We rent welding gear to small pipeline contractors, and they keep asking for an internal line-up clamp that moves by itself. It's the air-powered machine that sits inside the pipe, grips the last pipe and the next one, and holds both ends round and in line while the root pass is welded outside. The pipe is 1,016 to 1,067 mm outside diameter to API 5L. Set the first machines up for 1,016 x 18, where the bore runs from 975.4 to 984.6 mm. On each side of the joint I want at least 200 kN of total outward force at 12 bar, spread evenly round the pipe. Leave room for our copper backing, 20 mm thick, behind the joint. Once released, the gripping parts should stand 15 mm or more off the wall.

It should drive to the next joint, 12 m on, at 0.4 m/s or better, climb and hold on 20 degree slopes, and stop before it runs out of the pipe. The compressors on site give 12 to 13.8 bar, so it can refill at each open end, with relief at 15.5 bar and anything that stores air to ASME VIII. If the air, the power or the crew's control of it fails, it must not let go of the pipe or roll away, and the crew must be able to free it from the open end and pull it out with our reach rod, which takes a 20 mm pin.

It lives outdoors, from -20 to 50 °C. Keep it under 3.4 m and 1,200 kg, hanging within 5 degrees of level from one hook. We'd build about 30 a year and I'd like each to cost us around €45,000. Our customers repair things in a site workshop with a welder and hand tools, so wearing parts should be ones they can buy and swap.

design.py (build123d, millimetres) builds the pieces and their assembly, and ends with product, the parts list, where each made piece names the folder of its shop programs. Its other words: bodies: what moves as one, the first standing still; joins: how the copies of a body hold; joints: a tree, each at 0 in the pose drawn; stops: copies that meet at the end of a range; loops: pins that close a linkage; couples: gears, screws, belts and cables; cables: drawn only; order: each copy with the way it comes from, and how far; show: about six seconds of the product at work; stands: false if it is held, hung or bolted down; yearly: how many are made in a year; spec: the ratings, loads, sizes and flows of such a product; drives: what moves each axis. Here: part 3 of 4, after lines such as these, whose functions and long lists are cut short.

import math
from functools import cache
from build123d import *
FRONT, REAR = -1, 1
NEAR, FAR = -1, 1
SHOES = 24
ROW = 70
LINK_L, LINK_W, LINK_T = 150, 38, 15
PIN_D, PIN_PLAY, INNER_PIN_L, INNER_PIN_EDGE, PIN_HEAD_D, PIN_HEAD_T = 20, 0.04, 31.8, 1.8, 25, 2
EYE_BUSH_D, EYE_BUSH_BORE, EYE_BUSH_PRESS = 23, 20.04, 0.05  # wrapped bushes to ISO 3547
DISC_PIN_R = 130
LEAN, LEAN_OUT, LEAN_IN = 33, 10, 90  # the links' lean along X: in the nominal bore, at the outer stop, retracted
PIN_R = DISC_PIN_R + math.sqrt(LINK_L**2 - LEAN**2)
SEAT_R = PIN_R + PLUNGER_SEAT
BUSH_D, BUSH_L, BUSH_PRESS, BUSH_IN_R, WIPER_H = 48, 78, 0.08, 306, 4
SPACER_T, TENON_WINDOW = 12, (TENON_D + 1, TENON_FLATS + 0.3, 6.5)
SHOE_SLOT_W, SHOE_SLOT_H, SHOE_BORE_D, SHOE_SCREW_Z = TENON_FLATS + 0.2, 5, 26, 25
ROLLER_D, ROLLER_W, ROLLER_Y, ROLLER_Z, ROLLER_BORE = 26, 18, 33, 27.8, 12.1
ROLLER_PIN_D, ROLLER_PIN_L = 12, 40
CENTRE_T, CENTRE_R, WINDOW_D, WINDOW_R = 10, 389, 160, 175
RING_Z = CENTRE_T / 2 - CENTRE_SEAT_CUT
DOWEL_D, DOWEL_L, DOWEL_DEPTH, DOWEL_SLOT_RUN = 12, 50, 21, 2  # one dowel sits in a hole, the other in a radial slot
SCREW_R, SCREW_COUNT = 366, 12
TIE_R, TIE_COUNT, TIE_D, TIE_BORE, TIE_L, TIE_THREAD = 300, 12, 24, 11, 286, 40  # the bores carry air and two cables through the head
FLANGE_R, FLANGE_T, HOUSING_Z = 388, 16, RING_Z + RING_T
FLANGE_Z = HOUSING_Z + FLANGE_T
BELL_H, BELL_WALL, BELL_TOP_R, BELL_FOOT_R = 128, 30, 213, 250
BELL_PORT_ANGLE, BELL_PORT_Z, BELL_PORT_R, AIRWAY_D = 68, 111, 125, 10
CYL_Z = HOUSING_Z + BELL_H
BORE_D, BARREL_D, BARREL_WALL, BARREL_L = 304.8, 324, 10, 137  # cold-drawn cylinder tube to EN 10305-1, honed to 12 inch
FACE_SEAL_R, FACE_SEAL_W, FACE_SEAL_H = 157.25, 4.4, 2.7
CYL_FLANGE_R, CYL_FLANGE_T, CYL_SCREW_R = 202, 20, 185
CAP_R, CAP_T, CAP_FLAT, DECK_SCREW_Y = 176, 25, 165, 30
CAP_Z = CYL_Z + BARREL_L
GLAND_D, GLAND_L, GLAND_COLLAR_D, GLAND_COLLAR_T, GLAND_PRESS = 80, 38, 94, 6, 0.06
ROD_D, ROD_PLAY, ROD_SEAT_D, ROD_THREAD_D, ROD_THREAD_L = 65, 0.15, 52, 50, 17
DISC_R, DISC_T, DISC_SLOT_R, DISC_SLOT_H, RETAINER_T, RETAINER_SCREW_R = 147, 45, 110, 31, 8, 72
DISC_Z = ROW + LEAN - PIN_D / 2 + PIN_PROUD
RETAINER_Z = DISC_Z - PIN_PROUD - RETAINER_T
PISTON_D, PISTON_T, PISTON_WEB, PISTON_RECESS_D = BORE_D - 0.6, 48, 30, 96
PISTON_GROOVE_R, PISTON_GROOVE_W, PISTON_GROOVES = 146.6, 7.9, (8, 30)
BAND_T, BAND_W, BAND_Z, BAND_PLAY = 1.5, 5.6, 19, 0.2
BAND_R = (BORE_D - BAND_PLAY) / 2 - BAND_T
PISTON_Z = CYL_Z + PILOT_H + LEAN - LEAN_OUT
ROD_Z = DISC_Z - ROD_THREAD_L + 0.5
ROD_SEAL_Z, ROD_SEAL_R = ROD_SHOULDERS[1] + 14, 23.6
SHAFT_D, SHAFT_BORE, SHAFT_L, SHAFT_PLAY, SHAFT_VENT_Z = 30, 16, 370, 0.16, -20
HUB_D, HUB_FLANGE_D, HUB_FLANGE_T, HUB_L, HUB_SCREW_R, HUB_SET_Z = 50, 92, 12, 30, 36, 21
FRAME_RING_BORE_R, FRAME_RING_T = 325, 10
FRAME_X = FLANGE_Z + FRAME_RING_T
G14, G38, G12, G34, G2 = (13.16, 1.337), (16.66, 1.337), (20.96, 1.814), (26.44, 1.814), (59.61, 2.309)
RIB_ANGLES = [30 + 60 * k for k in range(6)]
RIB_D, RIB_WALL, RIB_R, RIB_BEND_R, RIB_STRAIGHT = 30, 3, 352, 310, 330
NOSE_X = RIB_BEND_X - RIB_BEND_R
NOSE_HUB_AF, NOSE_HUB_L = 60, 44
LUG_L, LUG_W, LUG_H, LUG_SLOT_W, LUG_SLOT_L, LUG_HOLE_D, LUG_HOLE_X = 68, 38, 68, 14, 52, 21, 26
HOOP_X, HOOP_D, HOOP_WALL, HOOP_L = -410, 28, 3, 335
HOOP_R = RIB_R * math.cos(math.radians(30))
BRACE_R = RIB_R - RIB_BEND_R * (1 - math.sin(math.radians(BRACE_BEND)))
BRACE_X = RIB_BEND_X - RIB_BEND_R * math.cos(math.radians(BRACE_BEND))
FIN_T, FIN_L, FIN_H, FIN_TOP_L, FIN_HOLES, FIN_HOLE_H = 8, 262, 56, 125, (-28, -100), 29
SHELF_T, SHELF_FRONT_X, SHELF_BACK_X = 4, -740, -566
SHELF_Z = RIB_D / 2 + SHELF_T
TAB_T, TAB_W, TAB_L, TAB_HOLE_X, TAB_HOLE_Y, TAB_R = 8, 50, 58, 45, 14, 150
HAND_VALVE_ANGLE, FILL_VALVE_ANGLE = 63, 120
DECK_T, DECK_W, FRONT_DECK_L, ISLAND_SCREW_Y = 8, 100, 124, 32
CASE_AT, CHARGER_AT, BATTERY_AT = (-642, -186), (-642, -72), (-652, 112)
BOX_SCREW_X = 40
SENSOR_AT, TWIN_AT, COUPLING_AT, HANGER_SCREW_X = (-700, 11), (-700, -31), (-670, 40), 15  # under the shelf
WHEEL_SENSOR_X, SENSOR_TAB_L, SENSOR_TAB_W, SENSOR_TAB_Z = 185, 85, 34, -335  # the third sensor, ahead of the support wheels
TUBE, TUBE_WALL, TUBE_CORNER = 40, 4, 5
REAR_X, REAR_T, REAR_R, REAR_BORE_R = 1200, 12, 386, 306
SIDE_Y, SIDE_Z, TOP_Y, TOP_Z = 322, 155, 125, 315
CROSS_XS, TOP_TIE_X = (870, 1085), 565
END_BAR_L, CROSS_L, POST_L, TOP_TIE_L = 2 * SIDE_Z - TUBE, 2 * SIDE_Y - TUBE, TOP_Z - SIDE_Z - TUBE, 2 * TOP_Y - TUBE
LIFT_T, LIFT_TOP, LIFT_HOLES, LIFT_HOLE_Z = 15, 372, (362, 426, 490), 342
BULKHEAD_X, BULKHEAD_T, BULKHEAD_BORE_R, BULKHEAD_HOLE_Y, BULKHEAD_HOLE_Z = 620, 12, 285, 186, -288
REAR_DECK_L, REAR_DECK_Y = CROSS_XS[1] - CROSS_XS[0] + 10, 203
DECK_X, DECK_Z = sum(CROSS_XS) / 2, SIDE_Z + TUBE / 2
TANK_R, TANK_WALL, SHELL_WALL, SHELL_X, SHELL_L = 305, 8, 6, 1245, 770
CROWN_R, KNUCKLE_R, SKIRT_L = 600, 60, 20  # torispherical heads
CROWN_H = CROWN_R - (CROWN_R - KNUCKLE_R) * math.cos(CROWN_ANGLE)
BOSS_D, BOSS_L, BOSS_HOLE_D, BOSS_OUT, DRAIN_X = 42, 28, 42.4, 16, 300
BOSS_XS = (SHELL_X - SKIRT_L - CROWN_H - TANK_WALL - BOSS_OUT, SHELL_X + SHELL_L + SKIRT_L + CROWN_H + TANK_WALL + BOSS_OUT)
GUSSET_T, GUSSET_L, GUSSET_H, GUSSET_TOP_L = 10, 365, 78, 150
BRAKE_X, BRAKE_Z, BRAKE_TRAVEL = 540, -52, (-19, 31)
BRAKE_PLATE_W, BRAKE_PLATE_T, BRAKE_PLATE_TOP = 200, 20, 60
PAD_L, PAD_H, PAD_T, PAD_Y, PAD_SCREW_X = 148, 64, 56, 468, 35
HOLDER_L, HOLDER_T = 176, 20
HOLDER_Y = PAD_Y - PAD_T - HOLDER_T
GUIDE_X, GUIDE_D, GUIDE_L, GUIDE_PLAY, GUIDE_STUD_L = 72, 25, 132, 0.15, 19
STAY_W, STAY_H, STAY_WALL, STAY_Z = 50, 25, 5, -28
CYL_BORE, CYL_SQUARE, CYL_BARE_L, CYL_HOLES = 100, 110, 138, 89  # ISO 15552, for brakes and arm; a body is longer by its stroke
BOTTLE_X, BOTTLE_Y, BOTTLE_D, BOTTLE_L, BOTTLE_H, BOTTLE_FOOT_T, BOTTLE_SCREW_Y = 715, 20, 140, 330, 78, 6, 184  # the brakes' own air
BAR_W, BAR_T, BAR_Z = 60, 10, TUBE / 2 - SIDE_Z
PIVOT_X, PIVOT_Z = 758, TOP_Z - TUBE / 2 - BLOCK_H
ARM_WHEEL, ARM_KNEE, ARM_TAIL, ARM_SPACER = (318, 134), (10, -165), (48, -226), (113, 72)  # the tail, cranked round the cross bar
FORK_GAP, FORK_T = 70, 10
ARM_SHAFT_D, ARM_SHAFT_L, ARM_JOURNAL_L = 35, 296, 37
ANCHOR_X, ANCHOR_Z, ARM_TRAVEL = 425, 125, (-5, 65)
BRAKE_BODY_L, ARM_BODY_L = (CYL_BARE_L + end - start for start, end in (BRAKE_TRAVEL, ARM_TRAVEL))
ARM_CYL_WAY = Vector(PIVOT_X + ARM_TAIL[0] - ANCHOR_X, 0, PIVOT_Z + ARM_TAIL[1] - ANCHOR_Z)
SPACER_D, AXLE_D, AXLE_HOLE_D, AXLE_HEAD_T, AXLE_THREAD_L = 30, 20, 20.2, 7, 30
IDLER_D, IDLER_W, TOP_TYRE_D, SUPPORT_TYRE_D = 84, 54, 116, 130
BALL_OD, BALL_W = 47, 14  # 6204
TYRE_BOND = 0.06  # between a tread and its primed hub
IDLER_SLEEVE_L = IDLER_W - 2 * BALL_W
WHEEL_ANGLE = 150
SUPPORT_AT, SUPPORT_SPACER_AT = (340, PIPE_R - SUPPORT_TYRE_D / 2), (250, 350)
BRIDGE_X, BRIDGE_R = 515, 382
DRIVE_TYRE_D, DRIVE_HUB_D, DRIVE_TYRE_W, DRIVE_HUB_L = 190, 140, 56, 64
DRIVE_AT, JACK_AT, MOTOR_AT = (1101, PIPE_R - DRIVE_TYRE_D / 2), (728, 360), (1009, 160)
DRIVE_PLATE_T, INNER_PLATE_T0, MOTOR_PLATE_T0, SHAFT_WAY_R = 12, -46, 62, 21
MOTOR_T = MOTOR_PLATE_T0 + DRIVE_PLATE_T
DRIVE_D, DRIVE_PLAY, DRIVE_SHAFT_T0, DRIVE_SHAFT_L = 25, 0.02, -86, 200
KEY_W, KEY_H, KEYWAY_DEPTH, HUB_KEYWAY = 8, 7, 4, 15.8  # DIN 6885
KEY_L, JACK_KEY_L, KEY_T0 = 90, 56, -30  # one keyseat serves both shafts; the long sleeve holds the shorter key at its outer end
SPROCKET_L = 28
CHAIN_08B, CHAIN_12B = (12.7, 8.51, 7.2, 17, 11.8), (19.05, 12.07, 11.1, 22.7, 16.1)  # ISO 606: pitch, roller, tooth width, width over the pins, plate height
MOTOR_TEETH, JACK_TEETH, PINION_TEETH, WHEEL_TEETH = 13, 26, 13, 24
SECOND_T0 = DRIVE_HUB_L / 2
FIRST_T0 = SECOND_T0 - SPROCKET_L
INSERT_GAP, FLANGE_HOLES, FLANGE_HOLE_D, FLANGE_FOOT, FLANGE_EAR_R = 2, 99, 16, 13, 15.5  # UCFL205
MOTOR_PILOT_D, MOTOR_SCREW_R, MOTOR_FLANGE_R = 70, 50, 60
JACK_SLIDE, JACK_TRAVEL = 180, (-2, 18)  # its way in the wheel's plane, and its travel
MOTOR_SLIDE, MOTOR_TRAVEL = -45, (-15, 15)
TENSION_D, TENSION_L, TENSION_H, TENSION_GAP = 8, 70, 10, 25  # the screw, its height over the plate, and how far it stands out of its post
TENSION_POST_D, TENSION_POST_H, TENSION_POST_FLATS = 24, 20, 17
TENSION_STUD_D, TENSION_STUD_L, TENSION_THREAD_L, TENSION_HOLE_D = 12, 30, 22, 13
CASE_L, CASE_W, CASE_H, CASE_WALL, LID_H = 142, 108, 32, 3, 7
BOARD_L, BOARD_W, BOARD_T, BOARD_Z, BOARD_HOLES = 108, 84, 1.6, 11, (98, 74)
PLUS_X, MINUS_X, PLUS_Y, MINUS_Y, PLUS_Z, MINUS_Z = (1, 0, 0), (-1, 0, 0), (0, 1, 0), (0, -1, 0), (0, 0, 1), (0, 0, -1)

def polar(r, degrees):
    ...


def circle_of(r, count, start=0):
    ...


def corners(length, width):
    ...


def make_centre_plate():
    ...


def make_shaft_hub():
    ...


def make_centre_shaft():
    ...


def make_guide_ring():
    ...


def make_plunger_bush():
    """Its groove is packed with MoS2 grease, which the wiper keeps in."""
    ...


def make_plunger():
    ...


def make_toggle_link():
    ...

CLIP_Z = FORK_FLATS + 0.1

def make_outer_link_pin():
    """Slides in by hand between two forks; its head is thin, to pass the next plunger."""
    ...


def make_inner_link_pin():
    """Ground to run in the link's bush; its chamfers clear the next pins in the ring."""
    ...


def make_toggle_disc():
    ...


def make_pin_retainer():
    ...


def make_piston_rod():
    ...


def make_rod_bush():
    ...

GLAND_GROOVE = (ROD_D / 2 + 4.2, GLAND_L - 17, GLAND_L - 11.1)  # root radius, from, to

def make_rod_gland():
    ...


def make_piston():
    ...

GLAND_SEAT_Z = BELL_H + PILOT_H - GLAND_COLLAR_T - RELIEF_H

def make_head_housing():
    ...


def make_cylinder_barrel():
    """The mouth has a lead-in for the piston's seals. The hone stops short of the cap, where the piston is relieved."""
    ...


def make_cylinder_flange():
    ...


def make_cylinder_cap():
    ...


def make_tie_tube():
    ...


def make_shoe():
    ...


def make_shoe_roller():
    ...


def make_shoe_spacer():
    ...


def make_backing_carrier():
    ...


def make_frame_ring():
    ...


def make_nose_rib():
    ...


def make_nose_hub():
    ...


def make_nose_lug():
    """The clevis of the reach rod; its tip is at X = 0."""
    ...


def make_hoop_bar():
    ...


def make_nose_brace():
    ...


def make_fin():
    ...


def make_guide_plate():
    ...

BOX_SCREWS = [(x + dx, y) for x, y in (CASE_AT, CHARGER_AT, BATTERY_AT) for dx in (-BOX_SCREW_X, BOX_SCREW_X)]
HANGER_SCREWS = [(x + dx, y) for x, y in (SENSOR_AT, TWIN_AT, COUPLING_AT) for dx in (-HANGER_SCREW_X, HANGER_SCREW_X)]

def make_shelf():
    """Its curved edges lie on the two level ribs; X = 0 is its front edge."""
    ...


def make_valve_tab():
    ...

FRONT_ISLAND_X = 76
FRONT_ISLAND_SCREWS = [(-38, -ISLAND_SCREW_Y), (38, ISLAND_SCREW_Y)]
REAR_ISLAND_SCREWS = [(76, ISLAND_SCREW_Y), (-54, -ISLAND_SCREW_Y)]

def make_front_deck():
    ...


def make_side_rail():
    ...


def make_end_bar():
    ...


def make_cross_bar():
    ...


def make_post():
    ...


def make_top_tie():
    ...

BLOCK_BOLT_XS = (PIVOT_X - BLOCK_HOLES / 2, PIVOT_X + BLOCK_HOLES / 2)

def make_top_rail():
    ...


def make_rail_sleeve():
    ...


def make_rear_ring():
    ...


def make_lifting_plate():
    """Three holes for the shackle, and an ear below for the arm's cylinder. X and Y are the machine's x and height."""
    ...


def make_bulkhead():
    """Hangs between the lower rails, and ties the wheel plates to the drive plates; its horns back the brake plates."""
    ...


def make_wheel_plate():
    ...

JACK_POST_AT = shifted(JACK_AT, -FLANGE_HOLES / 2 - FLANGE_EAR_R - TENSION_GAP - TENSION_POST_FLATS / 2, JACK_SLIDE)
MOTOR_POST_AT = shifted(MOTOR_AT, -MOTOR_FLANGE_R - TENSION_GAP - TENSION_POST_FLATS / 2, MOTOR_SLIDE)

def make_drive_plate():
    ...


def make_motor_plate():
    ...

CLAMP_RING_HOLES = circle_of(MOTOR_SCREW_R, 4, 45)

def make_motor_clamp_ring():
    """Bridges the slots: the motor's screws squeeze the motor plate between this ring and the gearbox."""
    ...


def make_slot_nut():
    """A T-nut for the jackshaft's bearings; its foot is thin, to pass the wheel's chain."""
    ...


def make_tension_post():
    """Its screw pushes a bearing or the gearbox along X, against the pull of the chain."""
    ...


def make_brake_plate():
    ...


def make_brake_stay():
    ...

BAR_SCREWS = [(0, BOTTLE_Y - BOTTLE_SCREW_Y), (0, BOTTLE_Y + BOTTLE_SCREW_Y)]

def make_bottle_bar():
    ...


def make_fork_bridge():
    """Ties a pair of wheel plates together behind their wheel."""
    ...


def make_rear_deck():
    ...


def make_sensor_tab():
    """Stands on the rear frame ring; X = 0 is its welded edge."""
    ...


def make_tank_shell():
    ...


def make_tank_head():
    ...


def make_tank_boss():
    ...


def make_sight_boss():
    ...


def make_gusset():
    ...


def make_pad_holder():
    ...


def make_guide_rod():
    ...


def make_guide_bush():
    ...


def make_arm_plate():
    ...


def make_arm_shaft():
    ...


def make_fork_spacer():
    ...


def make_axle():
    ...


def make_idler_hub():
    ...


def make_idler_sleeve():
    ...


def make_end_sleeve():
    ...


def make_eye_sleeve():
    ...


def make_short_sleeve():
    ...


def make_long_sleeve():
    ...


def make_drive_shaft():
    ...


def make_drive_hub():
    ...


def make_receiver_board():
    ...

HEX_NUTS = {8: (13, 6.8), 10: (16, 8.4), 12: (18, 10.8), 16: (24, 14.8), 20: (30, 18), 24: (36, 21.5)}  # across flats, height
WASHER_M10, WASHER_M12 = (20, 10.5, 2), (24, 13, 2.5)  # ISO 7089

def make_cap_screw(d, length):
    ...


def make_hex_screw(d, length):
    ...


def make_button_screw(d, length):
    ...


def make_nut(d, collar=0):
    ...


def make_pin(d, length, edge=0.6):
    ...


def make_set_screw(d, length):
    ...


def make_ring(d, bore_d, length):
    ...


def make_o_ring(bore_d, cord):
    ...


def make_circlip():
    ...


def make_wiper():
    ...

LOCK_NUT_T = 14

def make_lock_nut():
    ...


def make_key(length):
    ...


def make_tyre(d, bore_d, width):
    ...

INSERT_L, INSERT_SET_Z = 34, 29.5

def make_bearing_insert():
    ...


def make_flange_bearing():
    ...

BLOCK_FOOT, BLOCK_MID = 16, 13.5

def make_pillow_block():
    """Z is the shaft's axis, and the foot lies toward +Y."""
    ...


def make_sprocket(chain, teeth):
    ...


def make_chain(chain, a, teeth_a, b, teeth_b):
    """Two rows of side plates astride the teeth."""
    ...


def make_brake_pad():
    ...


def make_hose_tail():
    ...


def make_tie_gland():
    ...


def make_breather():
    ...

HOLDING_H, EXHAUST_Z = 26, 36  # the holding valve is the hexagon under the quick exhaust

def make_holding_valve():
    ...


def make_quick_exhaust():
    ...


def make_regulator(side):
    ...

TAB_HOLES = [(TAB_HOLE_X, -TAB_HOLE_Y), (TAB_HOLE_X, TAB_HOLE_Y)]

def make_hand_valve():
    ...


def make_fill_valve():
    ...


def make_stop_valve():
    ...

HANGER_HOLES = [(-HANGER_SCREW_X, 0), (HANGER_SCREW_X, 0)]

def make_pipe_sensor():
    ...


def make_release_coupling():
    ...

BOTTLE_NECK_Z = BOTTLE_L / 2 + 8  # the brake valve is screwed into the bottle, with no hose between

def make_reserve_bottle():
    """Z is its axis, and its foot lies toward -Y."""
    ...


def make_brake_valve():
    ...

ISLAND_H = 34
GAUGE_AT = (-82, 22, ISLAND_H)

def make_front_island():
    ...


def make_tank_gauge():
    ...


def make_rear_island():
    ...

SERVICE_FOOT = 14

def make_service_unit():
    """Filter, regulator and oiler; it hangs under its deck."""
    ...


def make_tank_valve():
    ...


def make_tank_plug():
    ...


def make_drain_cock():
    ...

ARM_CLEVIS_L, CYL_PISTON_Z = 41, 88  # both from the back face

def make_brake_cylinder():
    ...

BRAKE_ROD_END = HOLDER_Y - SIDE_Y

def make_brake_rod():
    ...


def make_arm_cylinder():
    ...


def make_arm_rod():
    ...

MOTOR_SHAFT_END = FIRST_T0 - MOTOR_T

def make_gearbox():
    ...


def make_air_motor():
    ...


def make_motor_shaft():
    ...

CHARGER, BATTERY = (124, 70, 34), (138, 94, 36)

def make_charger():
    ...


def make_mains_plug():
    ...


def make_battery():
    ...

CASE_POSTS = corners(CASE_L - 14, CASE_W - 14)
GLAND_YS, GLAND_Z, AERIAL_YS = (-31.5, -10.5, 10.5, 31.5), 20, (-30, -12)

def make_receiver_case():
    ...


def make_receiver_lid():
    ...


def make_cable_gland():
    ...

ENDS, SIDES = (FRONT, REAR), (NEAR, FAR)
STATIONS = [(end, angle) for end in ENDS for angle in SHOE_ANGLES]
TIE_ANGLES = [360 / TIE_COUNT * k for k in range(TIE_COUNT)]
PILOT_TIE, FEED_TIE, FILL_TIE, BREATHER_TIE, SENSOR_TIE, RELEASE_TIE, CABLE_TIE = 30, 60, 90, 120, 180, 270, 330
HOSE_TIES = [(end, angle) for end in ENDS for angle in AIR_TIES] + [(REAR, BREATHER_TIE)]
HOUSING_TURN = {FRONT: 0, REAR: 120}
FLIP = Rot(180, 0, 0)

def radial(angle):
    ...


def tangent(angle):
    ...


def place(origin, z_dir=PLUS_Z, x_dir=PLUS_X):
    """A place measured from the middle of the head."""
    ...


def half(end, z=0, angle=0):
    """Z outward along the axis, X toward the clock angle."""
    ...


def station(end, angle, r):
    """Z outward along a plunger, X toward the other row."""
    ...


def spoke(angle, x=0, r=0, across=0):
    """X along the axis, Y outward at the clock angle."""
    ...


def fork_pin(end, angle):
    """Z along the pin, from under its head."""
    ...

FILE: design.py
def link_place(end, angle):
    return half(end, ROW + LEAN, angle) * Location(Plane((DISC_PIN_R, 0, 0), x_dir=(PIN_R - DISC_PIN_R, 0, -LEAN), z_dir=PLUS_Y))


def outward(side):
    """Along the axles of one side's wheels, outward and up."""
    return tangent(-side * WHEEL_ANGLE) * side


def axle(side, at, t=0):
    return place(Vector(at[0], 0, 0) + radial(-side * WHEEL_ANGLE) * at[1] + outward(side) * t, outward(side), (-side, 0, 0))


def wheel_plane(side, t, thickness=0):
    return spoke(-side * WHEEL_ANGLE, across=t if side == FAR else -t - thickness)


def tension_post(side, at, t, slide):
    """Z away from the chains, X the way that its screw pushes."""
    along, out = polar(1, slide)
    return Location(Plane(axle(side, at, t).position, x_dir=Vector(along, 0, 0) + radial(-side * WHEEL_ANGLE) * out, z_dir=outward(side) * t))


def brake(side, y):
    """Z outward along the brake, Y up."""
    return place((BRAKE_X, side * y, BRAKE_Z), (0, side, 0), (-side, 0, 0))


def on_arm(at=(0, 0), toward_viewer=0):
    return place((PIVOT_X + at[0], -toward_viewer, PIVOT_Z + at[1]), MINUS_Y)


def on_shelf(at, z=0):
    return place((*at, SHELF_Z + z))


def up_side(angle):
    """The guide plates lie on the upper sides of their fins."""
    return -1 if angle < 180 else 1


def fin_screw(angle, x, across):
    return spoke(angle, x - FRAME_X, RIB_R + RIB_D / 2 + FIN_HOLE_H, up_side(angle) * across) * (FLIP if up_side(angle) < 0 else Pos())


def tie_end(end, angle):
    return half(end, TIE_L / 2, angle) * Pos(TIE_R, 0)


def regulator_place(end):
    angle = HOUSING_TURN[end] - end * BELL_PORT_ANGLE
    return place(Vector(end * (HOUSING_Z + BELL_PORT_Z), 0, 0) + radial(angle) * (BELL_TOP_R + 1), radial(angle), (end, 0, 0))


IDLERS = [on_arm(ARM_WHEEL), axle(NEAR, SUPPORT_AT), axle(FAR, SUPPORT_AT)]
AXLES = [*IDLERS, on_arm(ARM_TAIL), place((ANCHOR_X, 0, ANCHOR_Z), MINUS_Y)]
SPACERS = [on_arm(ARM_SPACER), axle(NEAR, SUPPORT_SPACER_AT), axle(FAR, SUPPORT_SPACER_AT)]
FORK_OUT = FORK_GAP / 2 + FORK_T
BRIDGES = [place(Vector(BRIDGE_X, 0, 0) + radial(-side * WHEEL_ANGLE) * BRIDGE_R, radial(-side * WHEEL_ANGLE)) for side in SIDES]
SHAFTS = [(side, at) for side in SIDES for at in (JACK_AT, DRIVE_AT)]
FLANGE_BEARINGS = [p for side, at in SHAFTS for p in (axle(side, at, MOTOR_T), axle(side, at, INNER_PLATE_T0) * FLIP)]
PILLOW_BLOCKS = [place((PIVOT_X, side * (TOP_Y - BLOCK_MID), PIVOT_Z), (0, side, 0), (-side, 0, 0)) for side in SIDES]
INSERTS = [p * Pos(0, 0, INSERT_GAP) for p in FLANGE_BEARINGS] + PILLOW_BLOCKS
MOTORS = {side: axle(side, MOTOR_AT, MOTOR_T) for side in SIDES}
JACK_BEARINGS = FLANGE_BEARINGS[:2] + FLANGE_BEARINGS[4:6]
TENSION_POSTS = [tension_post(side, *seat) for side in SIDES for seat in ((JACK_POST_AT, MOTOR_T, JACK_SLIDE), (JACK_POST_AT, INNER_PLATE_T0, JACK_SLIDE), (MOTOR_POST_AT, MOTOR_T, MOTOR_SLIDE))]
BRAKES = {side: brake(side, SIDE_Y) for side in SIDES}
BOTTLE_BAR = place((BOTTLE_X, 0, BAR_Z))
BOTTLE = place((BOTTLE_X, BOTTLE_Y, BAR_Z + BAR_T + BOTTLE_H), MINUS_Y)
BRAKE_VALVE = BOTTLE * Pos(0, 0, BOTTLE_NECK_Z)
ARM_CYLINDER = place((ANCHOR_X, 0, ANCHOR_Z), ARM_CYL_WAY, MINUS_Y) * Pos(0, 0, ARM_CLEVIS_L + ARM_BODY_L)
CAP_FACE = CAP_Z + CAP_T
TABS = [half(FRONT, CAP_FACE, HAND_VALVE_ANGLE) * Pos(TAB_R, 0), half(FRONT, CAP_FACE, FILL_VALVE_ANGLE) * Pos(TAB_R, 0),
        place((HOOP_X - TAB_T / 2, 0, HOOP_D / 2 - HOOP_R), PLUS_X, PLUS_Z)]
HOLDING_VALVES = {end: half(end, CAP_FACE) for end in ENDS}
EXHAUSTS = {FRONT: half(FRONT, CAP_FACE + HOLDING_H), REAR: half(REAR, CAP_FACE + HOLDING_H, 90)}
FRONT_DECK = place((-CAP_FACE, 0, CAP_FLAT))
FRONT_ISLAND = FRONT_DECK * Pos(FRONT_ISLAND_X, 0, DECK_T)
TANK_GAUGE = FRONT_ISLAND * Pos(*GAUGE_AT)
REAR_ISLAND = place((DECK_X, -REAR_DECK_Y, DECK_Z + DECK_T))
SERVICE_UNIT = place((DECK_X, 0, DECK_Z))
BOSSES = [half(FRONT, -BOSS_XS[0]), half(REAR, BOSS_XS[1]), place((SHELL_X + DRAIN_X, 0, -TANK_R - BOSS_OUT), MINUS_Z)]
HEAD_APEX = CROWN_H + SKIRT_L
CASE, COUPLING = on_shelf(CASE_AT), on_shelf(COUPLING_AT, -SHELF_T)
SENSORS = [on_shelf(SENSOR_AT, -SHELF_T), on_shelf(TWIN_AT, -SHELF_T), place((WHEEL_SENSOR_X, 0, SENSOR_TAB_Z))]
MAINS_PLUG = on_shelf(CHARGER_AT) * Pos(-CHARGER[0] / 2, -8, 18) * Rot(0, -90, 0)
RIB_TOP = RIB_R + RIB_D / 2

if __name__ == "__main__":
    assembly = Compound(children=[
        half(REAR, -CENTRE_T / 2) * make_centre_plate(),  # Centre plate-1
        half(REAR, CENTRE_T / 2) * make_shaft_hub(),  # Shaft hub-1
        half(REAR, -SHAFT_L / 2) * make_centre_shaft(),  # Centre shaft-1
        *[half(REAR, CENTRE_T / 2 + HUB_FLANGE_T) * Pos(*p) * make_cap_screw(8, 20) for p in circle_of(HUB_SCREW_R, 4, 45)],  # Hub screw
        place((CENTRE_T / 2 + HUB_SET_Z, 0, (SHAFT_D - SHAFT_PLAY) / 2 + 10)) * make_set_screw(8, 10),  # Hub set screw-1
        *[half(REAR, -DOWEL_L / 2) * Pos(*p) * make_pin(DOWEL_D, DOWEL_L, 1.2) for p in circle_of(SCREW_R, 2)],  # Ring dowel
        *[half(end, RING_Z) * make_guide_ring() for end in ENDS],  # Guide ring
        *[station(*s, BUSH_IN_R) * make_plunger_bush() for s in STATIONS],  # Plunger bush
        *[station(*s, BUSH_IN_R + BUSH_L) * make_wiper() for s in STATIONS],  # Plunger wiper
        *[station(*s, PIN_R) * make_plunger() for s in STATIONS],  # Plunger
        *[fork_pin(*s) * make_outer_link_pin() for s in STATIONS],  # Outer link pin
        *[fork_pin(*s) * Pos(0, 0, CLIP_Z) * make_circlip() for s in STATIONS],  # Pin circlip
        *[link_place(*s) * Pos(0, 0, -LINK_T / 2) * make_toggle_link() for s in STATIONS],  # Toggle link
        *[link_place(*s) * Pos(x, 0, -LINK_T / 2) * make_ring(EYE_BUSH_D + EYE_BUSH_PRESS, EYE_BUSH_BORE, LINK_T) for s in STATIONS for x in (0, LINK_L)],  # Link bush
        *[link_place(*s) * Pos(0, 0, -INNER_PIN_L / 2) * make_inner_link_pin() for s in STATIONS],  # Inner link pin
        *[station(*s, SEAT_R) * make_backing_carrier() for s in STATIONS[:SHOES]],  # Backing carrier
        *[station(*s, SEAT_R) * make_shoe_spacer() for s in STATIONS[SHOES:]],  # Shoe spacer
        *[station(*s, SEAT_R + SPACER_T) * Rot(0, 0, 90 + 90 * s[0]) * make_shoe() for s in STATIONS],  # Shoe
        *[station(*s, SEAT_R + SPACER_T + SHOE_SCREW_Z) * make_cap_screw(16, 45) for s in STATIONS],  # Shoe screw
        *[station(*s, SEAT_R + SPACER_T + ROLLER_Z) * Pos(-ROLLER_W / 2, y) * Rot(0, 90, 0) * make_shoe_roller() for s in STATIONS for y in (-ROLLER_Y, ROLLER_Y)],  # Shoe roller
        *[station(*s, SEAT_R + SPACER_T + ROLLER_Z) * Pos(-ROLLER_PIN_L / 2, y) * Rot(0, 90, 0) * make_pin(ROLLER_PIN_D, ROLLER_PIN_L) for s in STATIONS for y in (-ROLLER_Y, ROLLER_Y)],  # Roller pin

        *[half(end, DISC_Z) * make_toggle_disc() for end in ENDS],  # Toggle disc
        *[half(end, RETAINER_Z) * make_pin_retainer() for end in ENDS],  # Pin retainer
        *[half(end, RETAINER_Z) * Pos(*p) * FLIP * make_cap_screw(10, 25) for end in ENDS for p in circle_of(RETAINER_SCREW_R, 6)],  # Retainer screw
        *[half(end, ROD_Z) * make_piston_rod() for end in ENDS],  # Piston rod
        *[half(end, ROD_Z) * make_rod_bush() for end in ENDS],  # Rod bush
        *[half(end, DISC_Z) * FLIP * make_lock_nut() for end in ENDS],  # Disc lock nut
        *[half(end, PISTON_Z + PISTON_WEB) * make_lock_nut() for end in ENDS],  # Piston lock nut
        *[half(end, PISTON_Z) * make_piston() for end in ENDS],  # Piston
        *[half(end, PISTON_Z + z) * make_o_ring(293, 7) for end in ENDS for z in PISTON_GROOVES],  # Piston seal
        *[half(end, PISTON_Z + BAND_Z - BAND_W / 2 + 0.05) * make_ring(BORE_D - BAND_PLAY, 2 * BAND_R, BAND_W - 0.1) for end in ENDS],  # Piston guide band
        *[half(end, ROD_Z + ROD_SEAL_Z) * make_o_ring(47, 3) for end in ENDS],  # Piston seat seal
        *[half(end, HOUSING_Z, HOUSING_TURN[end]) * make_head_housing() for end in ENDS],  # Head housing
        *[half(end, HOUSING_Z + GLAND_SEAT_Z + GLAND_COLLAR_T - GLAND_L) * make_rod_gland() for end in ENDS],  # Rod gland
        *[half(end, HOUSING_Z + GLAND_SEAT_Z + GLAND_COLLAR_T - GLAND_L + sum(GLAND_GROOVE[1:]) / 2) * make_o_ring(64, 5) for end in ENDS],  # Rod seal
        *[half(end, CYL_Z - FACE_SEAL_H / 2) * make_o_ring(311, 3.5) for end in ENDS],  # Barrel seal
        *[half(end, CYL_Z) * make_cylinder_barrel() for end in ENDS],  # Cylinder barrel
        *[half(end, CYL_Z) * make_cylinder_flange() for end in ENDS],  # Cylinder flange
        *[half(end, CAP_Z) * make_cylinder_cap() for end in ENDS],  # Cylinder cap
        *[half(end, CYL_Z + CYL_FLANGE_T) * Pos(*p) * make_cap_screw(12, 45) for end in ENDS for p in circle_of(CYL_SCREW_R, SCREW_COUNT, 15)],  # Cylinder screw
        *[half(REAR, -TIE_L / 2, angle) * Pos(TIE_R, 0) * make_tie_tube() for angle in TIE_ANGLES],  # Tie tube
        *[half(end, FLANGE_Z, angle) * Pos(TIE_R, 0) * Rot(0, 0, 30) * make_nut(TIE_D) for end in ENDS for angle in TIE_ANGLES],  # Tie nut
        *[tie_end(*t) * make_hose_tail() for t in HOSE_TIES],  # Hose tail
        *[tie_end(end, angle) * make_tie_gland() for angle in (CABLE_TIE, SENSOR_TIE) for end in ENDS],  # Tie gland
        tie_end(FRONT, BREATHER_TIE) * make_breather(),  # Pilot silencer-1
        *[half(end, FLANGE_Z) * make_frame_ring() for end in ENDS],  # Frame ring
        *[half(end, FRAME_X) * Pos(*p) * make_cap_screw(12, 50) for end in ENDS for p in circle_of(SCREW_R, SCREW_COUNT, 15)],  # Frame screw
        *[spoke(angle, -FRAME_X, RIB_R) * make_nose_rib() for angle in RIB_ANGLES],  # Nose rib
        half(REAR, NOSE_X - NOSE_HUB_L / 2) * make_nose_hub(),  # Nose hub-1
        place((NOSE_X - NOSE_HUB_L / 2 - LUG_L, 0, 0)) * make_nose_lug(),  # Nose lug-1
        *[place(Vector(HOOP_X, 0, 0) + radial(angle - 30) * HOOP_R, PLUS_X, tangent(angle - 30)) * make_hoop_bar() for angle in RIB_ANGLES],  # Hoop bar
        place((BRACE_X, 0, BRACE_R * math.cos(math.radians(30))), PLUS_Z, PLUS_Y) * make_nose_brace(),  # Nose brace-1
        *[spoke(angle, -FRAME_X, RIB_TOP, -FIN_T / 2) * make_fin() for angle in RIB_ANGLES],  # Fin
        *[spoke(angle, -FRAME_X, RIB_TOP, (up_side(angle) - 0.5) * FIN_T) * make_guide_plate() for angle in RIB_ANGLES],  # Guide plate
        *[fin_screw(angle, x, 1.5 * FIN_T) * make_ring(*WASHER_M10) for angle in RIB_ANGLES for x in FIN_HOLES],  # Guide washer
        *[fin_screw(angle, x, 1.5 * FIN_T + WASHER_M10[2]) * make_hex_screw(10, 20) for angle in RIB_ANGLES for x in FIN_HOLES],  # Guide screw
        place((SHELF_FRONT_X, 0, RIB_D / 2)) * make_shelf(),  # Shelf-1
        *[p * make_valve_tab() for p in TABS],  # Valve tab
        *[p * Pos(x, y, TAB_T) * make_cap_screw(6, 16) for p in TABS for x, y in TAB_HOLES],  # Tab screw
        TABS[0] * make_hand_valve(),  # Hand valve-1
        TABS[1] * make_fill_valve(),  # Fill valve-1
        TABS[2] * make_stop_valve(),  # Stop valve-1
        *[HOLDING_VALVES[end] * make_holding_valve() for end in ENDS],  # Holding valve
        *[EXHAUSTS[end] * make_quick_exhaust() for end in ENDS],  # Quick exhaust valve
        regulator_place(FRONT) * make_regulator(FRONT),  # Front regulator-1
        regulator_place(REAR) * make_regulator(REAR),  # Rear regulator-1
        FRONT_DECK * make_front_deck(),  # Front deck-1
        *[FRONT_DECK * Pos(CAP_T / 2, side * DECK_SCREW_Y, DECK_T) * make_cap_screw(8, 20) for side in SIDES],  # Deck screw
        FRONT_ISLAND * make_front_island(),  # Front valve island-1
        REAR_ISLAND * make_rear_island(),  # Rear valve island-1
        *[p * Pos(x, y, ISLAND_H) * make_cap_screw(6, 40) for p, at in ((FRONT_ISLAND, FRONT_ISLAND_SCREWS), (REAR_ISLAND, REAR_ISLAND_SCREWS)) for x, y in at],  # Island screw
        TANK_GAUGE * make_tank_gauge(),  # Tank gauge-1
        SERVICE_UNIT * make_service_unit(),  # Service unit-1
        *[SERVICE_UNIT * Pos(x, y, -SERVICE_FOOT) * FLIP * make_cap_screw(6, 20) for x, y in REAR_ISLAND_SCREWS],  # Service screw
        on_shelf(CHARGER_AT) * make_charger(),  # Charger-1
        MAINS_PLUG * make_mains_plug(),  # Mains plug-1
        on_shelf(BATTERY_AT) * make_battery(),  # Battery-1
        *[p * make_pipe_sensor() for p in SENSORS],  # Pipe end sensor
        COUPLING * make_release_coupling(),  # Release coupling-1
        CASE * make_receiver_case(),  # Receiver case-1
        CASE * Pos(0, 0, BOARD_Z) * make_receiver_board(),  # Receiver board-1
        *[CASE * Pos(x, y, BOARD_Z + BOARD_T) * make_cap_screw(3, 6) for x, y in corners(*BOARD_HOLES)],  # Board screw
        *[CASE * Pos(CASE_L / 2, y, GLAND_Z) * Rot(0, 90, 0) * make_cable_gland() for y in GLAND_YS],  # Cable gland
        *[CASE * Pos(-CASE_L / 2, y, GLAND_Z) * Rot(0, -90, 0) * make_cable_gland() for y in AERIAL_YS],  # Cable gland
        CASE * Pos(0, 0, CASE_H) * make_receiver_lid(),  # Receiver lid-1
        *[CASE * Pos(x, y, CASE_H + LID_H) * make_cap_screw(4, 16) for x, y in CASE_POSTS],  # Lid screw
        *[on_shelf(p, -SHELF_T) * FLIP * make_cap_screw(5, 10) for p in BOX_SCREWS],  # Box screw
        *[on_shelf(p) * make_cap_screw(5, 10) for p in HANGER_SCREWS],  # Hanger screw
        *[SENSORS[2] * Pos(x, y, SHELF_T) * make_cap_screw(5, 10) for x, y in HANGER_HOLES],  # Hanger screw
        place((FRAME_X, 0, SENSOR_TAB_Z)) * make_sensor_tab(),  # Sensor tab-1
        *[place((FRAME_X, y, z)) * make_side_rail() for y, z in corners(2 * SIDE_Y, 2 * SIDE_Z)],  # Side rail
        *[place((FRAME_X, side * TOP_Y, TOP_Z)) * make_top_rail() for side in SIDES],  # Top rail
        *[place((REAR_X - TUBE / 2, side * SIDE_Y, -END_BAR_L / 2), (0, side, 0), PLUS_Z) * make_end_bar() for side in SIDES],  # End bar
        *[place((x, -CROSS_L / 2, SIDE_Z), PLUS_Z, PLUS_Y) * make_cross_bar() for x in CROSS_XS],  # Cross bar
        *[place((x, side * TOP_Y, DECK_Z), (0, side, 0), PLUS_Z) * make_post() for x in CROSS_XS for side in SIDES],  # Post
        place((TOP_TIE_X, -TOP_TIE_L / 2, TOP_Z), PLUS_Z, PLUS_Y) * make_top_tie(),  # Top tie-1
        place((0, LIFT_T / 2, 0), MINUS_Y) * make_lifting_plate(),  # Lifting plate-1
        half(REAR, REAR_X) * make_rear_ring(),  # Rear ring-1
        place((BULKHEAD_X, 0, 0), PLUS_X, PLUS_Y) * make_bulkhead(),  # Bulkhead-1
        *[wheel_plane(side, t, FORK_T) * make_wheel_plate() for side in SIDES for t in (FORK_GAP / 2, -FORK_OUT)],  # Wheel plate
        *[p * make_fork_bridge() for p in BRIDGES],  # Fork bridge
        *[p * Pos(0, 0, BAR_T) * make_nut(16) for p in BRIDGES],  # Bridge nut
        *[p * Pos(0, 0, BAR_T + HEX_NUTS[16][1]) * make_hex_screw(16, 40) for p in BRIDGES],  # Bridge screw
        *[wheel_plane(side, INNER_PLATE_T0, DRIVE_PLATE_T) * make_drive_plate() for side in SIDES],  # Drive plate
        *[wheel_plane(side, MOTOR_PLATE_T0, DRIVE_PLATE_T) * make_motor_plate() for side in SIDES],  # Motor plate
        *[BRAKES[side] * make_brake_plate() for side in SIDES],  # Brake plate
        *[place((FRAME_X, side * (FRAME_RING_BORE_R + 1), STAY_Z), (0, side, 0)) * make_brake_stay() for side in SIDES],  # Brake stay
        BOTTLE_BAR * make_bottle_bar(),  # Bottle bar-1
        BOTTLE * make_reserve_bottle(),  # Reserve bottle-1
        *[BOTTLE_BAR * Pos(x, y, BAR_T + BOTTLE_FOOT_T) * make_cap_screw(8, 20) for x, y in BAR_SCREWS],  # Bottle screw
        BRAKE_VALVE * make_brake_valve(),  # Brake valve-1
        *[place((DECK_X, y, DECK_Z)) * make_rear_deck() for y in (-REAR_DECK_Y, 0)],  # Rear deck
        half(REAR, SHELL_X) * make_tank_shell(),  # Tank shell-1
        *[p * make_tank_head() for p in (half(REAR, SHELL_X - HEAD_APEX), half(FRONT, -SHELL_X - SHELL_L - HEAD_APEX))],  # Tank head
        *[p * Pos(0, 0, -BOSS_L) * make_sight_boss() for p in BOSSES[:2]],  # Sight boss
        BOSSES[2] * Pos(0, 0, -BOSS_L) * make_tank_boss(),  # Tank boss-1
        *[spoke(angle, REAR_X + REAR_T, TANK_R, -GUSSET_T / 2) * make_gusset() for angle in RIB_ANGLES],  # Gusset
        BOSSES[0] * make_tank_valve(),  # Tank valve-1
        BOSSES[1] * make_tank_plug(),  # Tank plug-1
        BOSSES[2] * make_drain_cock(),  # Drain cock-1
        *[BRAKES[side] * make_brake_cylinder() for side in SIDES],  # Brake cylinder
        *[BRAKES[side] * make_brake_rod() for side in SIDES],  # Brake piston rod
        *[BRAKES[side] * Pos(x, y, BRAKE_PLATE_T) * make_cap_screw(10, 35) for side in SIDES for x, y in corners(CYL_HOLES, CYL_HOLES)],  # Brake cylinder screw
        *[BRAKES[side] * Pos(x, 0, BRAKE_PLATE_T) * make_guide_bush() for side in SIDES for x in (-GUIDE_X, GUIDE_X)],  # Guide bush
        *[brake(side, HOLDER_Y) * Pos(x, 0) * make_guide_rod() for side in SIDES for x in (-GUIDE_X, GUIDE_X)],  # Guide rod
        *[brake(side, HOLDER_Y) * make_pad_holder() for side in SIDES],  # Pad holder
        *[brake(side, PAD_Y - PAD_T) * make_brake_pad() for side in SIDES],  # Brake pad
        *[brake(side, HOLDER_Y) * Pos(x, 0) * FLIP * make_cap_screw(10, 35) for side in SIDES for x in (-PAD_SCREW_X, PAD_SCREW_X)],  # Pad screw
        *[on_arm(toward_viewer=t) * make_arm_plate() for t in (FORK_GAP / 2, -FORK_OUT)],  # Arm plate
        on_arm(toward_viewer=-ARM_SHAFT_L / 2) * make_arm_shaft(),  # Arm shaft-1
        *[p * make_pillow_block() for p in PILLOW_BLOCKS],  # Pillow block
        *[p * make_bearing_insert() for p in PILLOW_BLOCKS],  # Pillow block insert
        *[place((x, side * TOP_Y, TOP_Z - TUBE / 2)) * make_rail_sleeve() for side in SIDES for x in BLOCK_BOLT_XS],  # Rail sleeve
        *[place((x, side * TOP_Y, TOP_Z + TUBE / 2)) * make_button_screw(10, 70) for side in SIDES for x in BLOCK_BOLT_XS],  # Block screw
        *[place((x, side * TOP_Y, TOP_Z - TUBE / 2 - BLOCK_FOOT)) * FLIP * make_ring(*WASHER_M10) for side in SIDES for x in BLOCK_BOLT_XS],  # Block washer
        *[place((x, side * TOP_Y, TOP_Z - TUBE / 2 - BLOCK_FOOT - WASHER_M10[2])) * FLIP * make_nut(10) for side in SIDES for x in BLOCK_BOLT_XS],  # Block nut
        ARM_CYLINDER * make_arm_cylinder(),  # Arm cylinder-1
        ARM_CYLINDER * make_arm_rod(),  # Arm piston rod-1
        *[p * Pos(0, 0, -FORK_GAP / 2) * make_fork_spacer() for p in SPACERS],  # Fork spacer
        *[p * turn * Pos(0, 0, FORK_OUT) * make_cap_screw(12, 25) for p in SPACERS for turn in (Pos(), FLIP)],  # Spacer screw
        *[p * Pos(0, 0, FORK_OUT) * make_axle() for p in AXLES],  # Axle
        *[p * FLIP * Pos(0, 0, FORK_OUT) * make_nut(AXLE_D, 6) for p in AXLES],  # Axle nut
        *[p * Pos(0, 0, -IDLER_W / 2) * make_idler_hub() for p in IDLERS],  # Idler hub
        IDLERS[0] * Pos(0, 0, -IDLER_W / 2) * make_tyre(TOP_TYRE_D, IDLER_D + TYRE_BOND, IDLER_W),  # Top tyre-1
        *[p * Pos(0, 0, -IDLER_W / 2) * make_tyre(SUPPORT_TYRE_D, IDLER_D + TYRE_BOND, IDLER_W) for p in IDLERS[1:]],  # Support tyre
        *[p * turn * Pos(0, 0, IDLER_SLEEVE_L / 2) * make_ring(BALL_OD, 29.3, BALL_W) for p in IDLERS for turn in (Pos(), FLIP)],  # Bearing outer ring
        *[p * turn * Pos(0, 0, IDLER_SLEEVE_L / 2) * make_ring(28.6, AXLE_D, BALL_W) for p in IDLERS for turn in (Pos(), FLIP)],  # Bearing inner ring
        *[p * Pos(0, 0, -IDLER_SLEEVE_L / 2) * make_idler_sleeve() for p in IDLERS],  # Idler sleeve
        *[p * turn * Pos(0, 0, IDLER_W / 2) * make_end_sleeve() for p in IDLERS for turn in (Pos(), FLIP)],  # End sleeve
        *[AXLES[3] * turn * Pos(0, 0, -FORK_GAP / 2) * make_eye_sleeve() for turn in (Pos(), FLIP)],  # Eye sleeve
        *[axle(*s, DRIVE_SHAFT_T0) * make_drive_shaft() for s in SHAFTS],  # Drive shaft
        *[axle(side, JACK_AT, KEY_T0 + KEY_L - JACK_KEY_L / 2) * Pos(DRIVE_D / 2 - KEYWAY_DEPTH, 0) * make_key(JACK_KEY_L) for side in SIDES],  # Jack key
        *[axle(side, DRIVE_AT, KEY_T0 + KEY_L / 2) * Pos(DRIVE_D / 2 - KEYWAY_DEPTH, 0) * make_key(KEY_L) for side in SIDES],  # Wheel key
        *[p * make_flange_bearing() for p in FLANGE_BEARINGS],  # Flange bearing
        *[p * make_bearing_insert() for p in INSERTS[:-2]],  # Flange bearing insert
        *[p * Pos(x, 0, FLANGE_FOOT) * make_ring(*WASHER_M12) for p in FLANGE_BEARINGS for x in (-FLANGE_HOLES / 2, FLANGE_HOLES / 2)],  # Bearing washer
        *[p * Pos(x, 0, FLANGE_FOOT + WASHER_M12[2]) * make_cap_screw(12, 30) for p in FLANGE_BEARINGS for x in (-FLANGE_HOLES / 2, FLANGE_HOLES / 2)],  # Bearing screw
        *[p * Pos((DRIVE_D - DRIVE_PLAY) / 2 + 6, 0, INSERT_SET_Z) * Rot(0, 90, 0) * make_set_screw(6, 6) for p in INSERTS],  # Insert set screw
        *[axle(side, DRIVE_AT, -SECOND_T0) * make_drive_hub() for side in SIDES],  # Drive hub
        *[axle(side, DRIVE_AT, -DRIVE_TYRE_W / 2) * make_tyre(DRIVE_TYRE_D, DRIVE_HUB_D + TYRE_BOND, DRIVE_TYRE_W) for side in SIDES],  # Drive tyre
        *[axle(side, DRIVE_AT, SECOND_T0) * make_sprocket(CHAIN_12B, WHEEL_TEETH) for side in SIDES],  # Wheel sprocket
        *[axle(side, JACK_AT, SECOND_T0) * make_sprocket(CHAIN_12B, PINION_TEETH) for side in SIDES],  # Small jack sprocket
        *[axle(side, JACK_AT, FIRST_T0) * make_sprocket(CHAIN_08B, JACK_TEETH) for side in SIDES],  # Large jack sprocket
        *[axle(side, MOTOR_AT, FIRST_T0) * make_sprocket(CHAIN_08B, MOTOR_TEETH) for side in SIDES],  # Motor sprocket
        *[axle(*s, SECOND_T0 + SPROCKET_L) * make_short_sleeve() for s in SHAFTS],  # Short sleeve
        *[axle(side, DRIVE_AT, INNER_PLATE_T0 - INSERT_GAP) * make_short_sleeve() for side in SIDES],  # Short sleeve
        *[axle(side, JACK_AT, INNER_PLATE_T0 - INSERT_GAP) * make_long_sleeve() for side in SIDES],  # Long sleeve
        *[wheel_plane(side, FIRST_T0 + SPROCKET_L / 2) * make_chain(CHAIN_08B, MOTOR_AT, MOTOR_TEETH, JACK_AT, JACK_TEETH) for side in SIDES],  # Motor chain
        *[wheel_plane(side, SECOND_T0 + SPROCKET_L / 2) * make_chain(CHAIN_12B, JACK_AT, PINION_TEETH, DRIVE_AT, WHEEL_TEETH) for side in SIDES],  # Wheel chain
        *[MOTORS[side] * make_gearbox() for side in SIDES],  # Gearbox
        *[MOTORS[side] * make_air_motor() for side in SIDES],  # Air motor
        *[MOTORS[side] * make_motor_shaft() for side in SIDES],  # Motor shaft
        *[MOTORS[side] * Pos(0, 0, -2 * DRIVE_PLATE_T) * make_motor_clamp_ring() for side in SIDES],  # Motor clamp ring
        *[MOTORS[side] * Pos(x, y, -2 * DRIVE_PLATE_T) * FLIP * make_cap_screw(8, 35) for side in SIDES for x, y in CLAMP_RING_HOLES],  # Motor screw
        *[axle(side, MOTOR_AT, FIRST_T0) * FLIP * make_ring(30, 10.5, 2.5) for side in SIDES],  # Sprocket washer
        *[axle(side, MOTOR_AT, FIRST_T0 - 2.5) * FLIP * make_cap_screw(10, 20) for side in SIDES],  # Sprocket screw with thread lock
        *[p * Pos(x, 0, -DRIVE_PLATE_T) * make_slot_nut() for p in JACK_BEARINGS for x in (-FLANGE_HOLES / 2, FLANGE_HOLES / 2)],  # Slot nut
        *[p * make_tension_post() for p in TENSION_POSTS],  # Tension post
        *[p * Pos(0, 0, -DRIVE_PLATE_T) * FLIP * make_nut(TENSION_STUD_D, 3.6) for p in TENSION_POSTS],  # Post nut
        *[p * Pos(TENSION_POST_FLATS / 2 + TENSION_GAP - TENSION_L, 0, TENSION_H) * Rot(0, -90, 0) * make_hex_screw(TENSION_D, TENSION_L) for p in TENSION_POSTS],  # Tension screw
        *[p * Pos(-TENSION_POST_FLATS / 2, 0, TENSION_H) * Rot(0, -90, 0) * make_nut(TENSION_D) for p in TENSION_POSTS],  # Tension lock nut
    ])

# ---------------------------------------------------------------- product
YELLOW, BRIGHT, BLACK, GREY = "#f2a60d paint", "zinc steel", "blackened steel", "aluminium"
S235, S355, C45, CRMO, BRONZE = "mild steel S235", "structural steel S355", "steel C45", "alloy steel 42CrMo4", "phosphor bronze"
CAST_AL, PLATE_AL = "aluminium A356", "aluminium 6061-T6"


def made(material, finish, *names):
    return {name: {"folder": name.lower().replace(" ", "_"), "material": material, "finish": finish} for name in names}


def unit(bought, finish, grams, *threads, material="steel"):
    return {"bought": bought, "finish": finish, "material": material, "grams": grams, "threads": list(threads)}


def thread(male, size, start, along, length):
    return {"male": male, "d": size[0], "pitch": size[1], "from": list(Vector(start)), "to": list(Vector(start) + Vector(along) * length)}


def tapped(size, starts, along, length):
    return [thread(False, size, start, along, length) for start in starts]


def stem_thread(size, length):
    return thread(True, size, (0, 0, 0), MINUS_Z, length)


def fastener(bought, *names, finish=BLACK):
    return {name: {"bought": bought, "finish": finish} for name in names}


M3, M4, M5, M6, M8, M10, M12_FINE, M20_FINE, M50_FINE = (3, 0.5), (4, 0.7), (5, 0.8), (6, 1), (8, 1.25), (10, 1.5), (12, 1.5), (20, 1.5), (ROD_THREAD_D, 1.5)
BOX_FEET = [(-BOX_SCREW_X, 0), (BOX_SCREW_X, 0)]
GEAR_MOTOR = "reversible vane air motor 1.1 kW 3000 rpm with planetary gearbox 15:1"
BRAKE_CYLINDER, ARM_CYLINDER_NAME = "air cylinder ISO 15552 100 x 50 with short rod thread, 16 bar", "air cylinder ISO 15552 100 x 70 with rod end and rear clevis to order, 16 bar"
RECEIVER_BOX = "clear polycarbonate enclosure 142 x 108 x 39, IP65, with threaded inserts"
INSERT_SET = thread(False, M6, (17, 0, INSERT_SET_Z), MINUS_X, 4.5)

# Screws and plain nuts go in with medium thread lock, but for those in the polycarbonate case. Pipe threads go in with sealant.
PIECES = {
    **made(S355, YELLOW, "Cylinder barrel", "Cylinder flange", "Cylinder cap", "Frame ring", "Nose lug", "Lifting plate", "Rear ring", "Bulkhead", "Wheel plate", "Drive plate",
           "Motor plate", "Motor clamp ring", "Brake plate", "Gusset", "Pad holder", "Arm plate", "Guide plate", "Arm shaft"),
    **made(S355, YELLOW, "Tank shell", "Tank head", "Tank boss", "Sight boss"),
    **made(S235, YELLOW, "Nose rib", "Nose hub", "Hoop bar", "Nose brace", "Fin", "Shelf", "Valve tab", "Sensor tab", "Front deck", "Rear deck", "Side rail", "Top rail", "End bar", "Cross bar",
           "Post", "Top tie", "Brake stay", "Rail sleeve", "Bottle bar", "Fork bridge"),
    **made(S355, BRIGHT, "Centre plate", "Pin retainer", "Shaft hub", "Idler hub", "Drive hub", "Idler sleeve", "End sleeve", "Eye sleeve", "Short sleeve", "Long sleeve"),
    **made(S355, BLACK, "Shoe spacer", "Fork spacer"),
    **made(C45, "chrome", "Plunger", "Piston rod", "Guide rod"),
    **made(C45, BRIGHT, "Drive shaft"),
    **made(C45, BLACK, "Shoe"),
    **made(CRMO, BLACK, "Toggle link", "Toggle disc"),
    **made(CRMO, BRIGHT, "Tie tube", "Axle", "Slot nut", "Tension post"),
    **made(CRMO, "steel", "Outer link pin", "Inner link pin"),
    **made("bearing steel 100Cr6", "steel", "Shoe roller"),
    **made("hardened shaft steel", "steel", "Centre shaft"),
    **made(BRONZE, "bronze", "Plunger bush", "Rod bush", "Rod gland", "Guide bush"),
    **made(CAST_AL, GREY, "Guide ring"),
    **made("cast iron", YELLOW, "Head housing"),
    **made(PLATE_AL, GREY, "Piston"),
    **made("aluminium 7075-T6", GREY, "Backing carrier"),
    **made("FR4", "#c8452e plastic", "Receiver board"),
    **fastener("ISO4762 M3x6", "Board screw"), **fastener("ISO4762 M4x16", "Lid screw"), **fastener("ISO4762 M5x10", "Box screw", "Hanger screw"),
    **fastener("ISO4762 M6x16", "Tab screw"), **fastener("ISO4762 M6x20", "Service screw"), **fastener("ISO4762 M6x40", "Island screw"),
    **fastener("ISO4762 M8x20", "Hub screw", "Deck screw", "Bottle screw"), **fastener("ISO4762 M8x35", "Motor screw"),
    **fastener("ISO4017 M8x70", "Tension screw", finish=BRIGHT), **fastener("ISO4032 M8", "Tension lock nut", finish=BRIGHT), **fastener("ISO7040 M12", "Post nut", finish=BRIGHT),
    **fastener("ISO4762 M10x20", "Sprocket screw with thread lock"), **fastener("ISO4762 M10x25", "Retainer screw"), **fastener("ISO4762 M10x35", "Pad screw"),
    **fastener("ISO4017 M10x20", "Guide screw", finish=BRIGHT), **fastener("ISO4762 M10x35", "Brake cylinder screw"), **fastener("ISO7380 M10x70", "Block screw", finish=BRIGHT),
    **fastener("ISO4762 M12x25", "Spacer screw"), **fastener("ISO4762 M12x30", "Bearing screw"), **fastener("ISO4762 M12x45", "Cylinder screw", finish=YELLOW),
    **fastener("ISO4762 M12x50", "Frame screw", finish=YELLOW), **fastener("ISO4762 M16x45", "Shoe screw"), **fastener("ISO4017 M16x40", "Bridge screw"), **fastener("ISO4032 M16", "Bridge nut"),
    **fastener("ISO4026 M8x10", "Hub set screw"), **fastener("ISO4026 M6x6", "Insert set screw"), **fastener("ISO2338 12x50", "Ring dowel", finish="steel"),

    **fastener("ISO4032 M10", "Block nut", finish=BRIGHT), **fastener("ISO4032 M24", "Tie nut"), **fastener("ISO7040 M20", "Axle nut", finish=BRIGHT),
    **fastener("ISO7089 M10", "Guide washer", "Block washer", finish=BRIGHT), **fastener("ISO7089 M12", "Bearing washer", finish=BRIGHT),
    **fastener("BEARING 6204", "Bearing outer ring", "Bearing inner ring", finish="steel"), **fastener("GLAND M12", "Cable gland", finish="black plastic"),
    **{name: {"bought": f"ORING {size}", "material": "rubber NBR"} for name, size in (("Piston seal", "293x7"), ("Piston seat seal", "47x3"), ("Rod seal", "64x5"), ("Barrel seal", "311x3.5"))},
    "Pin circlip": {**unit("circlip DIN 471 20 x 1.2", BLACK, 1.3, material="spring steel"), "flexible": True},
    "Link bush": unit("self-lubricating wrapped bush 20 x 23 x 15, PTFE on bronze on steel", "steel", 11),
    "Plunger wiper": unit("metal-cased wiper ring 40 x 48 x 4", "#77797c plastic", 7, material="rubber FKM"),
    "Piston guide band": {**unit("guide tape 5.6 x 1.5, bronze-filled PTFE, cut from the roll", "#6b4a30 plastic", 25, material="PTFE"), "flexible": True},
    "Roller pin": unit("hardened ground dowel pin ISO 8734 12 x 40", BLACK, 35),
    **{name: unit("lock nut KM10, M50 x 1.5, self-locking", "steel", 190, thread(False, M50_FINE, (0, 0, 0), PLUS_Z, LOCK_NUT_T)) for name in ("Disc lock nut", "Piston lock nut")},
    "Jack key": unit("parallel key DIN 6885 A 8 x 7 x 56", "steel", 24),
    "Wheel key": unit("parallel key DIN 6885 A 8 x 7 x 90", "steel", 39),
    "Sprocket washer": unit("large washer ISO 7093 M10", BRIGHT, 12),
    "Top tyre": unit("polyurethane tread 116 x 54, 95 Shore A", "#c9566c plastic", 320, material="polyurethane"),
    "Support tyre": unit("polyurethane tread 130 x 54, 95 Shore A", "black plastic", 490, material="polyurethane"),
    "Drive tyre": unit("polyurethane tread 190 x 56, 85 Shore A", "#5c5a2e plastic", 850, material="polyurethane"),
    "Brake pad": unit("polyurethane buffer block 148 x 64 x 56 with two M10 inserts", "#c22436 plastic", 700, *tapped(M10, [(-PAD_SCREW_X, 0), (PAD_SCREW_X, 0)], PLUS_Z, 20), material="polyurethane"),
    "Flange bearing": unit("sealed ball bearing flange unit UCFL205", "#1c2422 paint", 450, material="cast iron"),
    "Flange bearing insert": unit("sealed ball bearing flange unit UCFL205", "steel", 190, INSERT_SET),
    "Pillow block": unit("sealed ball bearing pillow block UCP205", "#2c3432 paint", 600, material="cast iron"),
    "Pillow block insert": unit("sealed ball bearing pillow block UCP205", "steel", 190, INSERT_SET),
    **{name: unit(f"sprocket {size}-1, {teeth} teeth, hardened, bore 25 with keyway", BLACK, grams) for name, size, teeth, grams in (
        ("Motor sprocket", "08B", MOTOR_TEETH, 220), ("Large jack sprocket", "08B", JACK_TEETH, 700), ("Small jack sprocket", "12B", PINION_TEETH, 560), ("Wheel sprocket", "12B", WHEEL_TEETH, 1550))},
    "Motor chain": unit("roller chain 08B-1, 74 links", BLACK, 650),
    "Wheel chain": unit("roller chain 12B-1, 58 links", BLACK, 1300),
    "Gearbox": unit(GEAR_MOTOR, "#6b4a30 paint", 4200, *tapped(M8, circle_of(MOTOR_SCREW_R, 4, 45), PLUS_Z, 15)),
    "Air motor": unit(GEAR_MOTOR, GREY, 3600),
    "Motor shaft": unit(GEAR_MOTOR, "steel", 800, thread(False, M10, (0, 0, MOTOR_SHAFT_END + 0.5), PLUS_Z, 21)),
    "Brake cylinder": unit(BRAKE_CYLINDER, GREY, 3700, *tapped(M10, corners(CYL_HOLES, CYL_HOLES), MINUS_Z, 18), material="aluminium"),
    "Brake piston rod": unit(BRAKE_CYLINDER, "chrome", 1300, thread(True, M20_FINE, (0, 0, BRAKE_ROD_END), PLUS_Z, HOLDER_T - 1)),
    "Arm cylinder": unit(ARM_CYLINDER_NAME, GREY, 4520, material="aluminium"),
    "Arm piston rod": unit(ARM_CYLINDER_NAME, "chrome", 1730),
    "Hose tail": unit("crimped hose tail G1/4", BRIGHT, 60, stem_thread(G14, 11)),
    "Tie gland": unit("cable gland G1/4 for 4 to 6.5 mm", "black plastic", 8, stem_thread(G14, 9), material="PA6"),
    "Pilot silencer": unit("air silencer G1/4", "black plastic", 25, stem_thread(G14, 11), material="PP"),
    "Holding valve": unit("pilot-operated check valve G1/2, 16 bar", BRIGHT, 160, stem_thread(G12, 15), thread(False, G12, (0, 0, HOLDING_H), MINUS_Z, 13)),
    "Quick exhaust valve": unit("quick exhaust valve G1/2 with silencer, 16 bar", GREY, 420, stem_thread(G12, 12), material="aluminium"),
    "Front regulator": unit("relieving manifold regulator with gauge, side inlet and through port, on a G3/8 swivel elbow", "#26262a paint", 520, stem_thread(G38, 11), material="aluminium"),
    "Rear regulator": unit("relieving pressure regulator with gauge, end inlet, on a G3/8 swivel elbow", GREY, 520, stem_thread(G38, 11), material="aluminium"),
    "Hand valve": unit("3/2 lever valve G1/4 with detent, 16 bar", GREY, 330, *tapped(M6, TAB_HOLES, MINUS_Z, 13), material="aluminium"),
    "Fill valve": unit("ball valve G1/2 with check valve and gauge port, 25 bar", BRIGHT, 780, *tapped(M6, TAB_HOLES, MINUS_Z, 13)),
    "Stop valve": unit("3/2 solenoid valve 24 V 2.4 W, 16 bar; without power its inlet is shut and its outlet vented", GREY, 620, *tapped(M6, TAB_HOLES, MINUS_Z, 13), material="aluminium"),
    "Pipe end sensor": unit("laser distance switch, 50 to 800 mm, 24 V 30 mA, PNP, IP67", "#26262a plastic", 70, *tapped(M5, HANGER_HOLES, MINUS_Z, 10), material="PA6"),
    "Release coupling": unit("manifold block with a DN 7.2 quick-coupling plug and two outlets", GREY, 190, *tapped(M5, HANGER_HOLES, MINUS_Z, 10), material="aluminium"),
    "Reserve bottle": unit("air reservoir 4.3 l, 16 bar, with foot and drain", YELLOW, 4400, thread(False, G12, (0, 0, BOTTLE_NECK_Z), MINUS_Z, 16)),
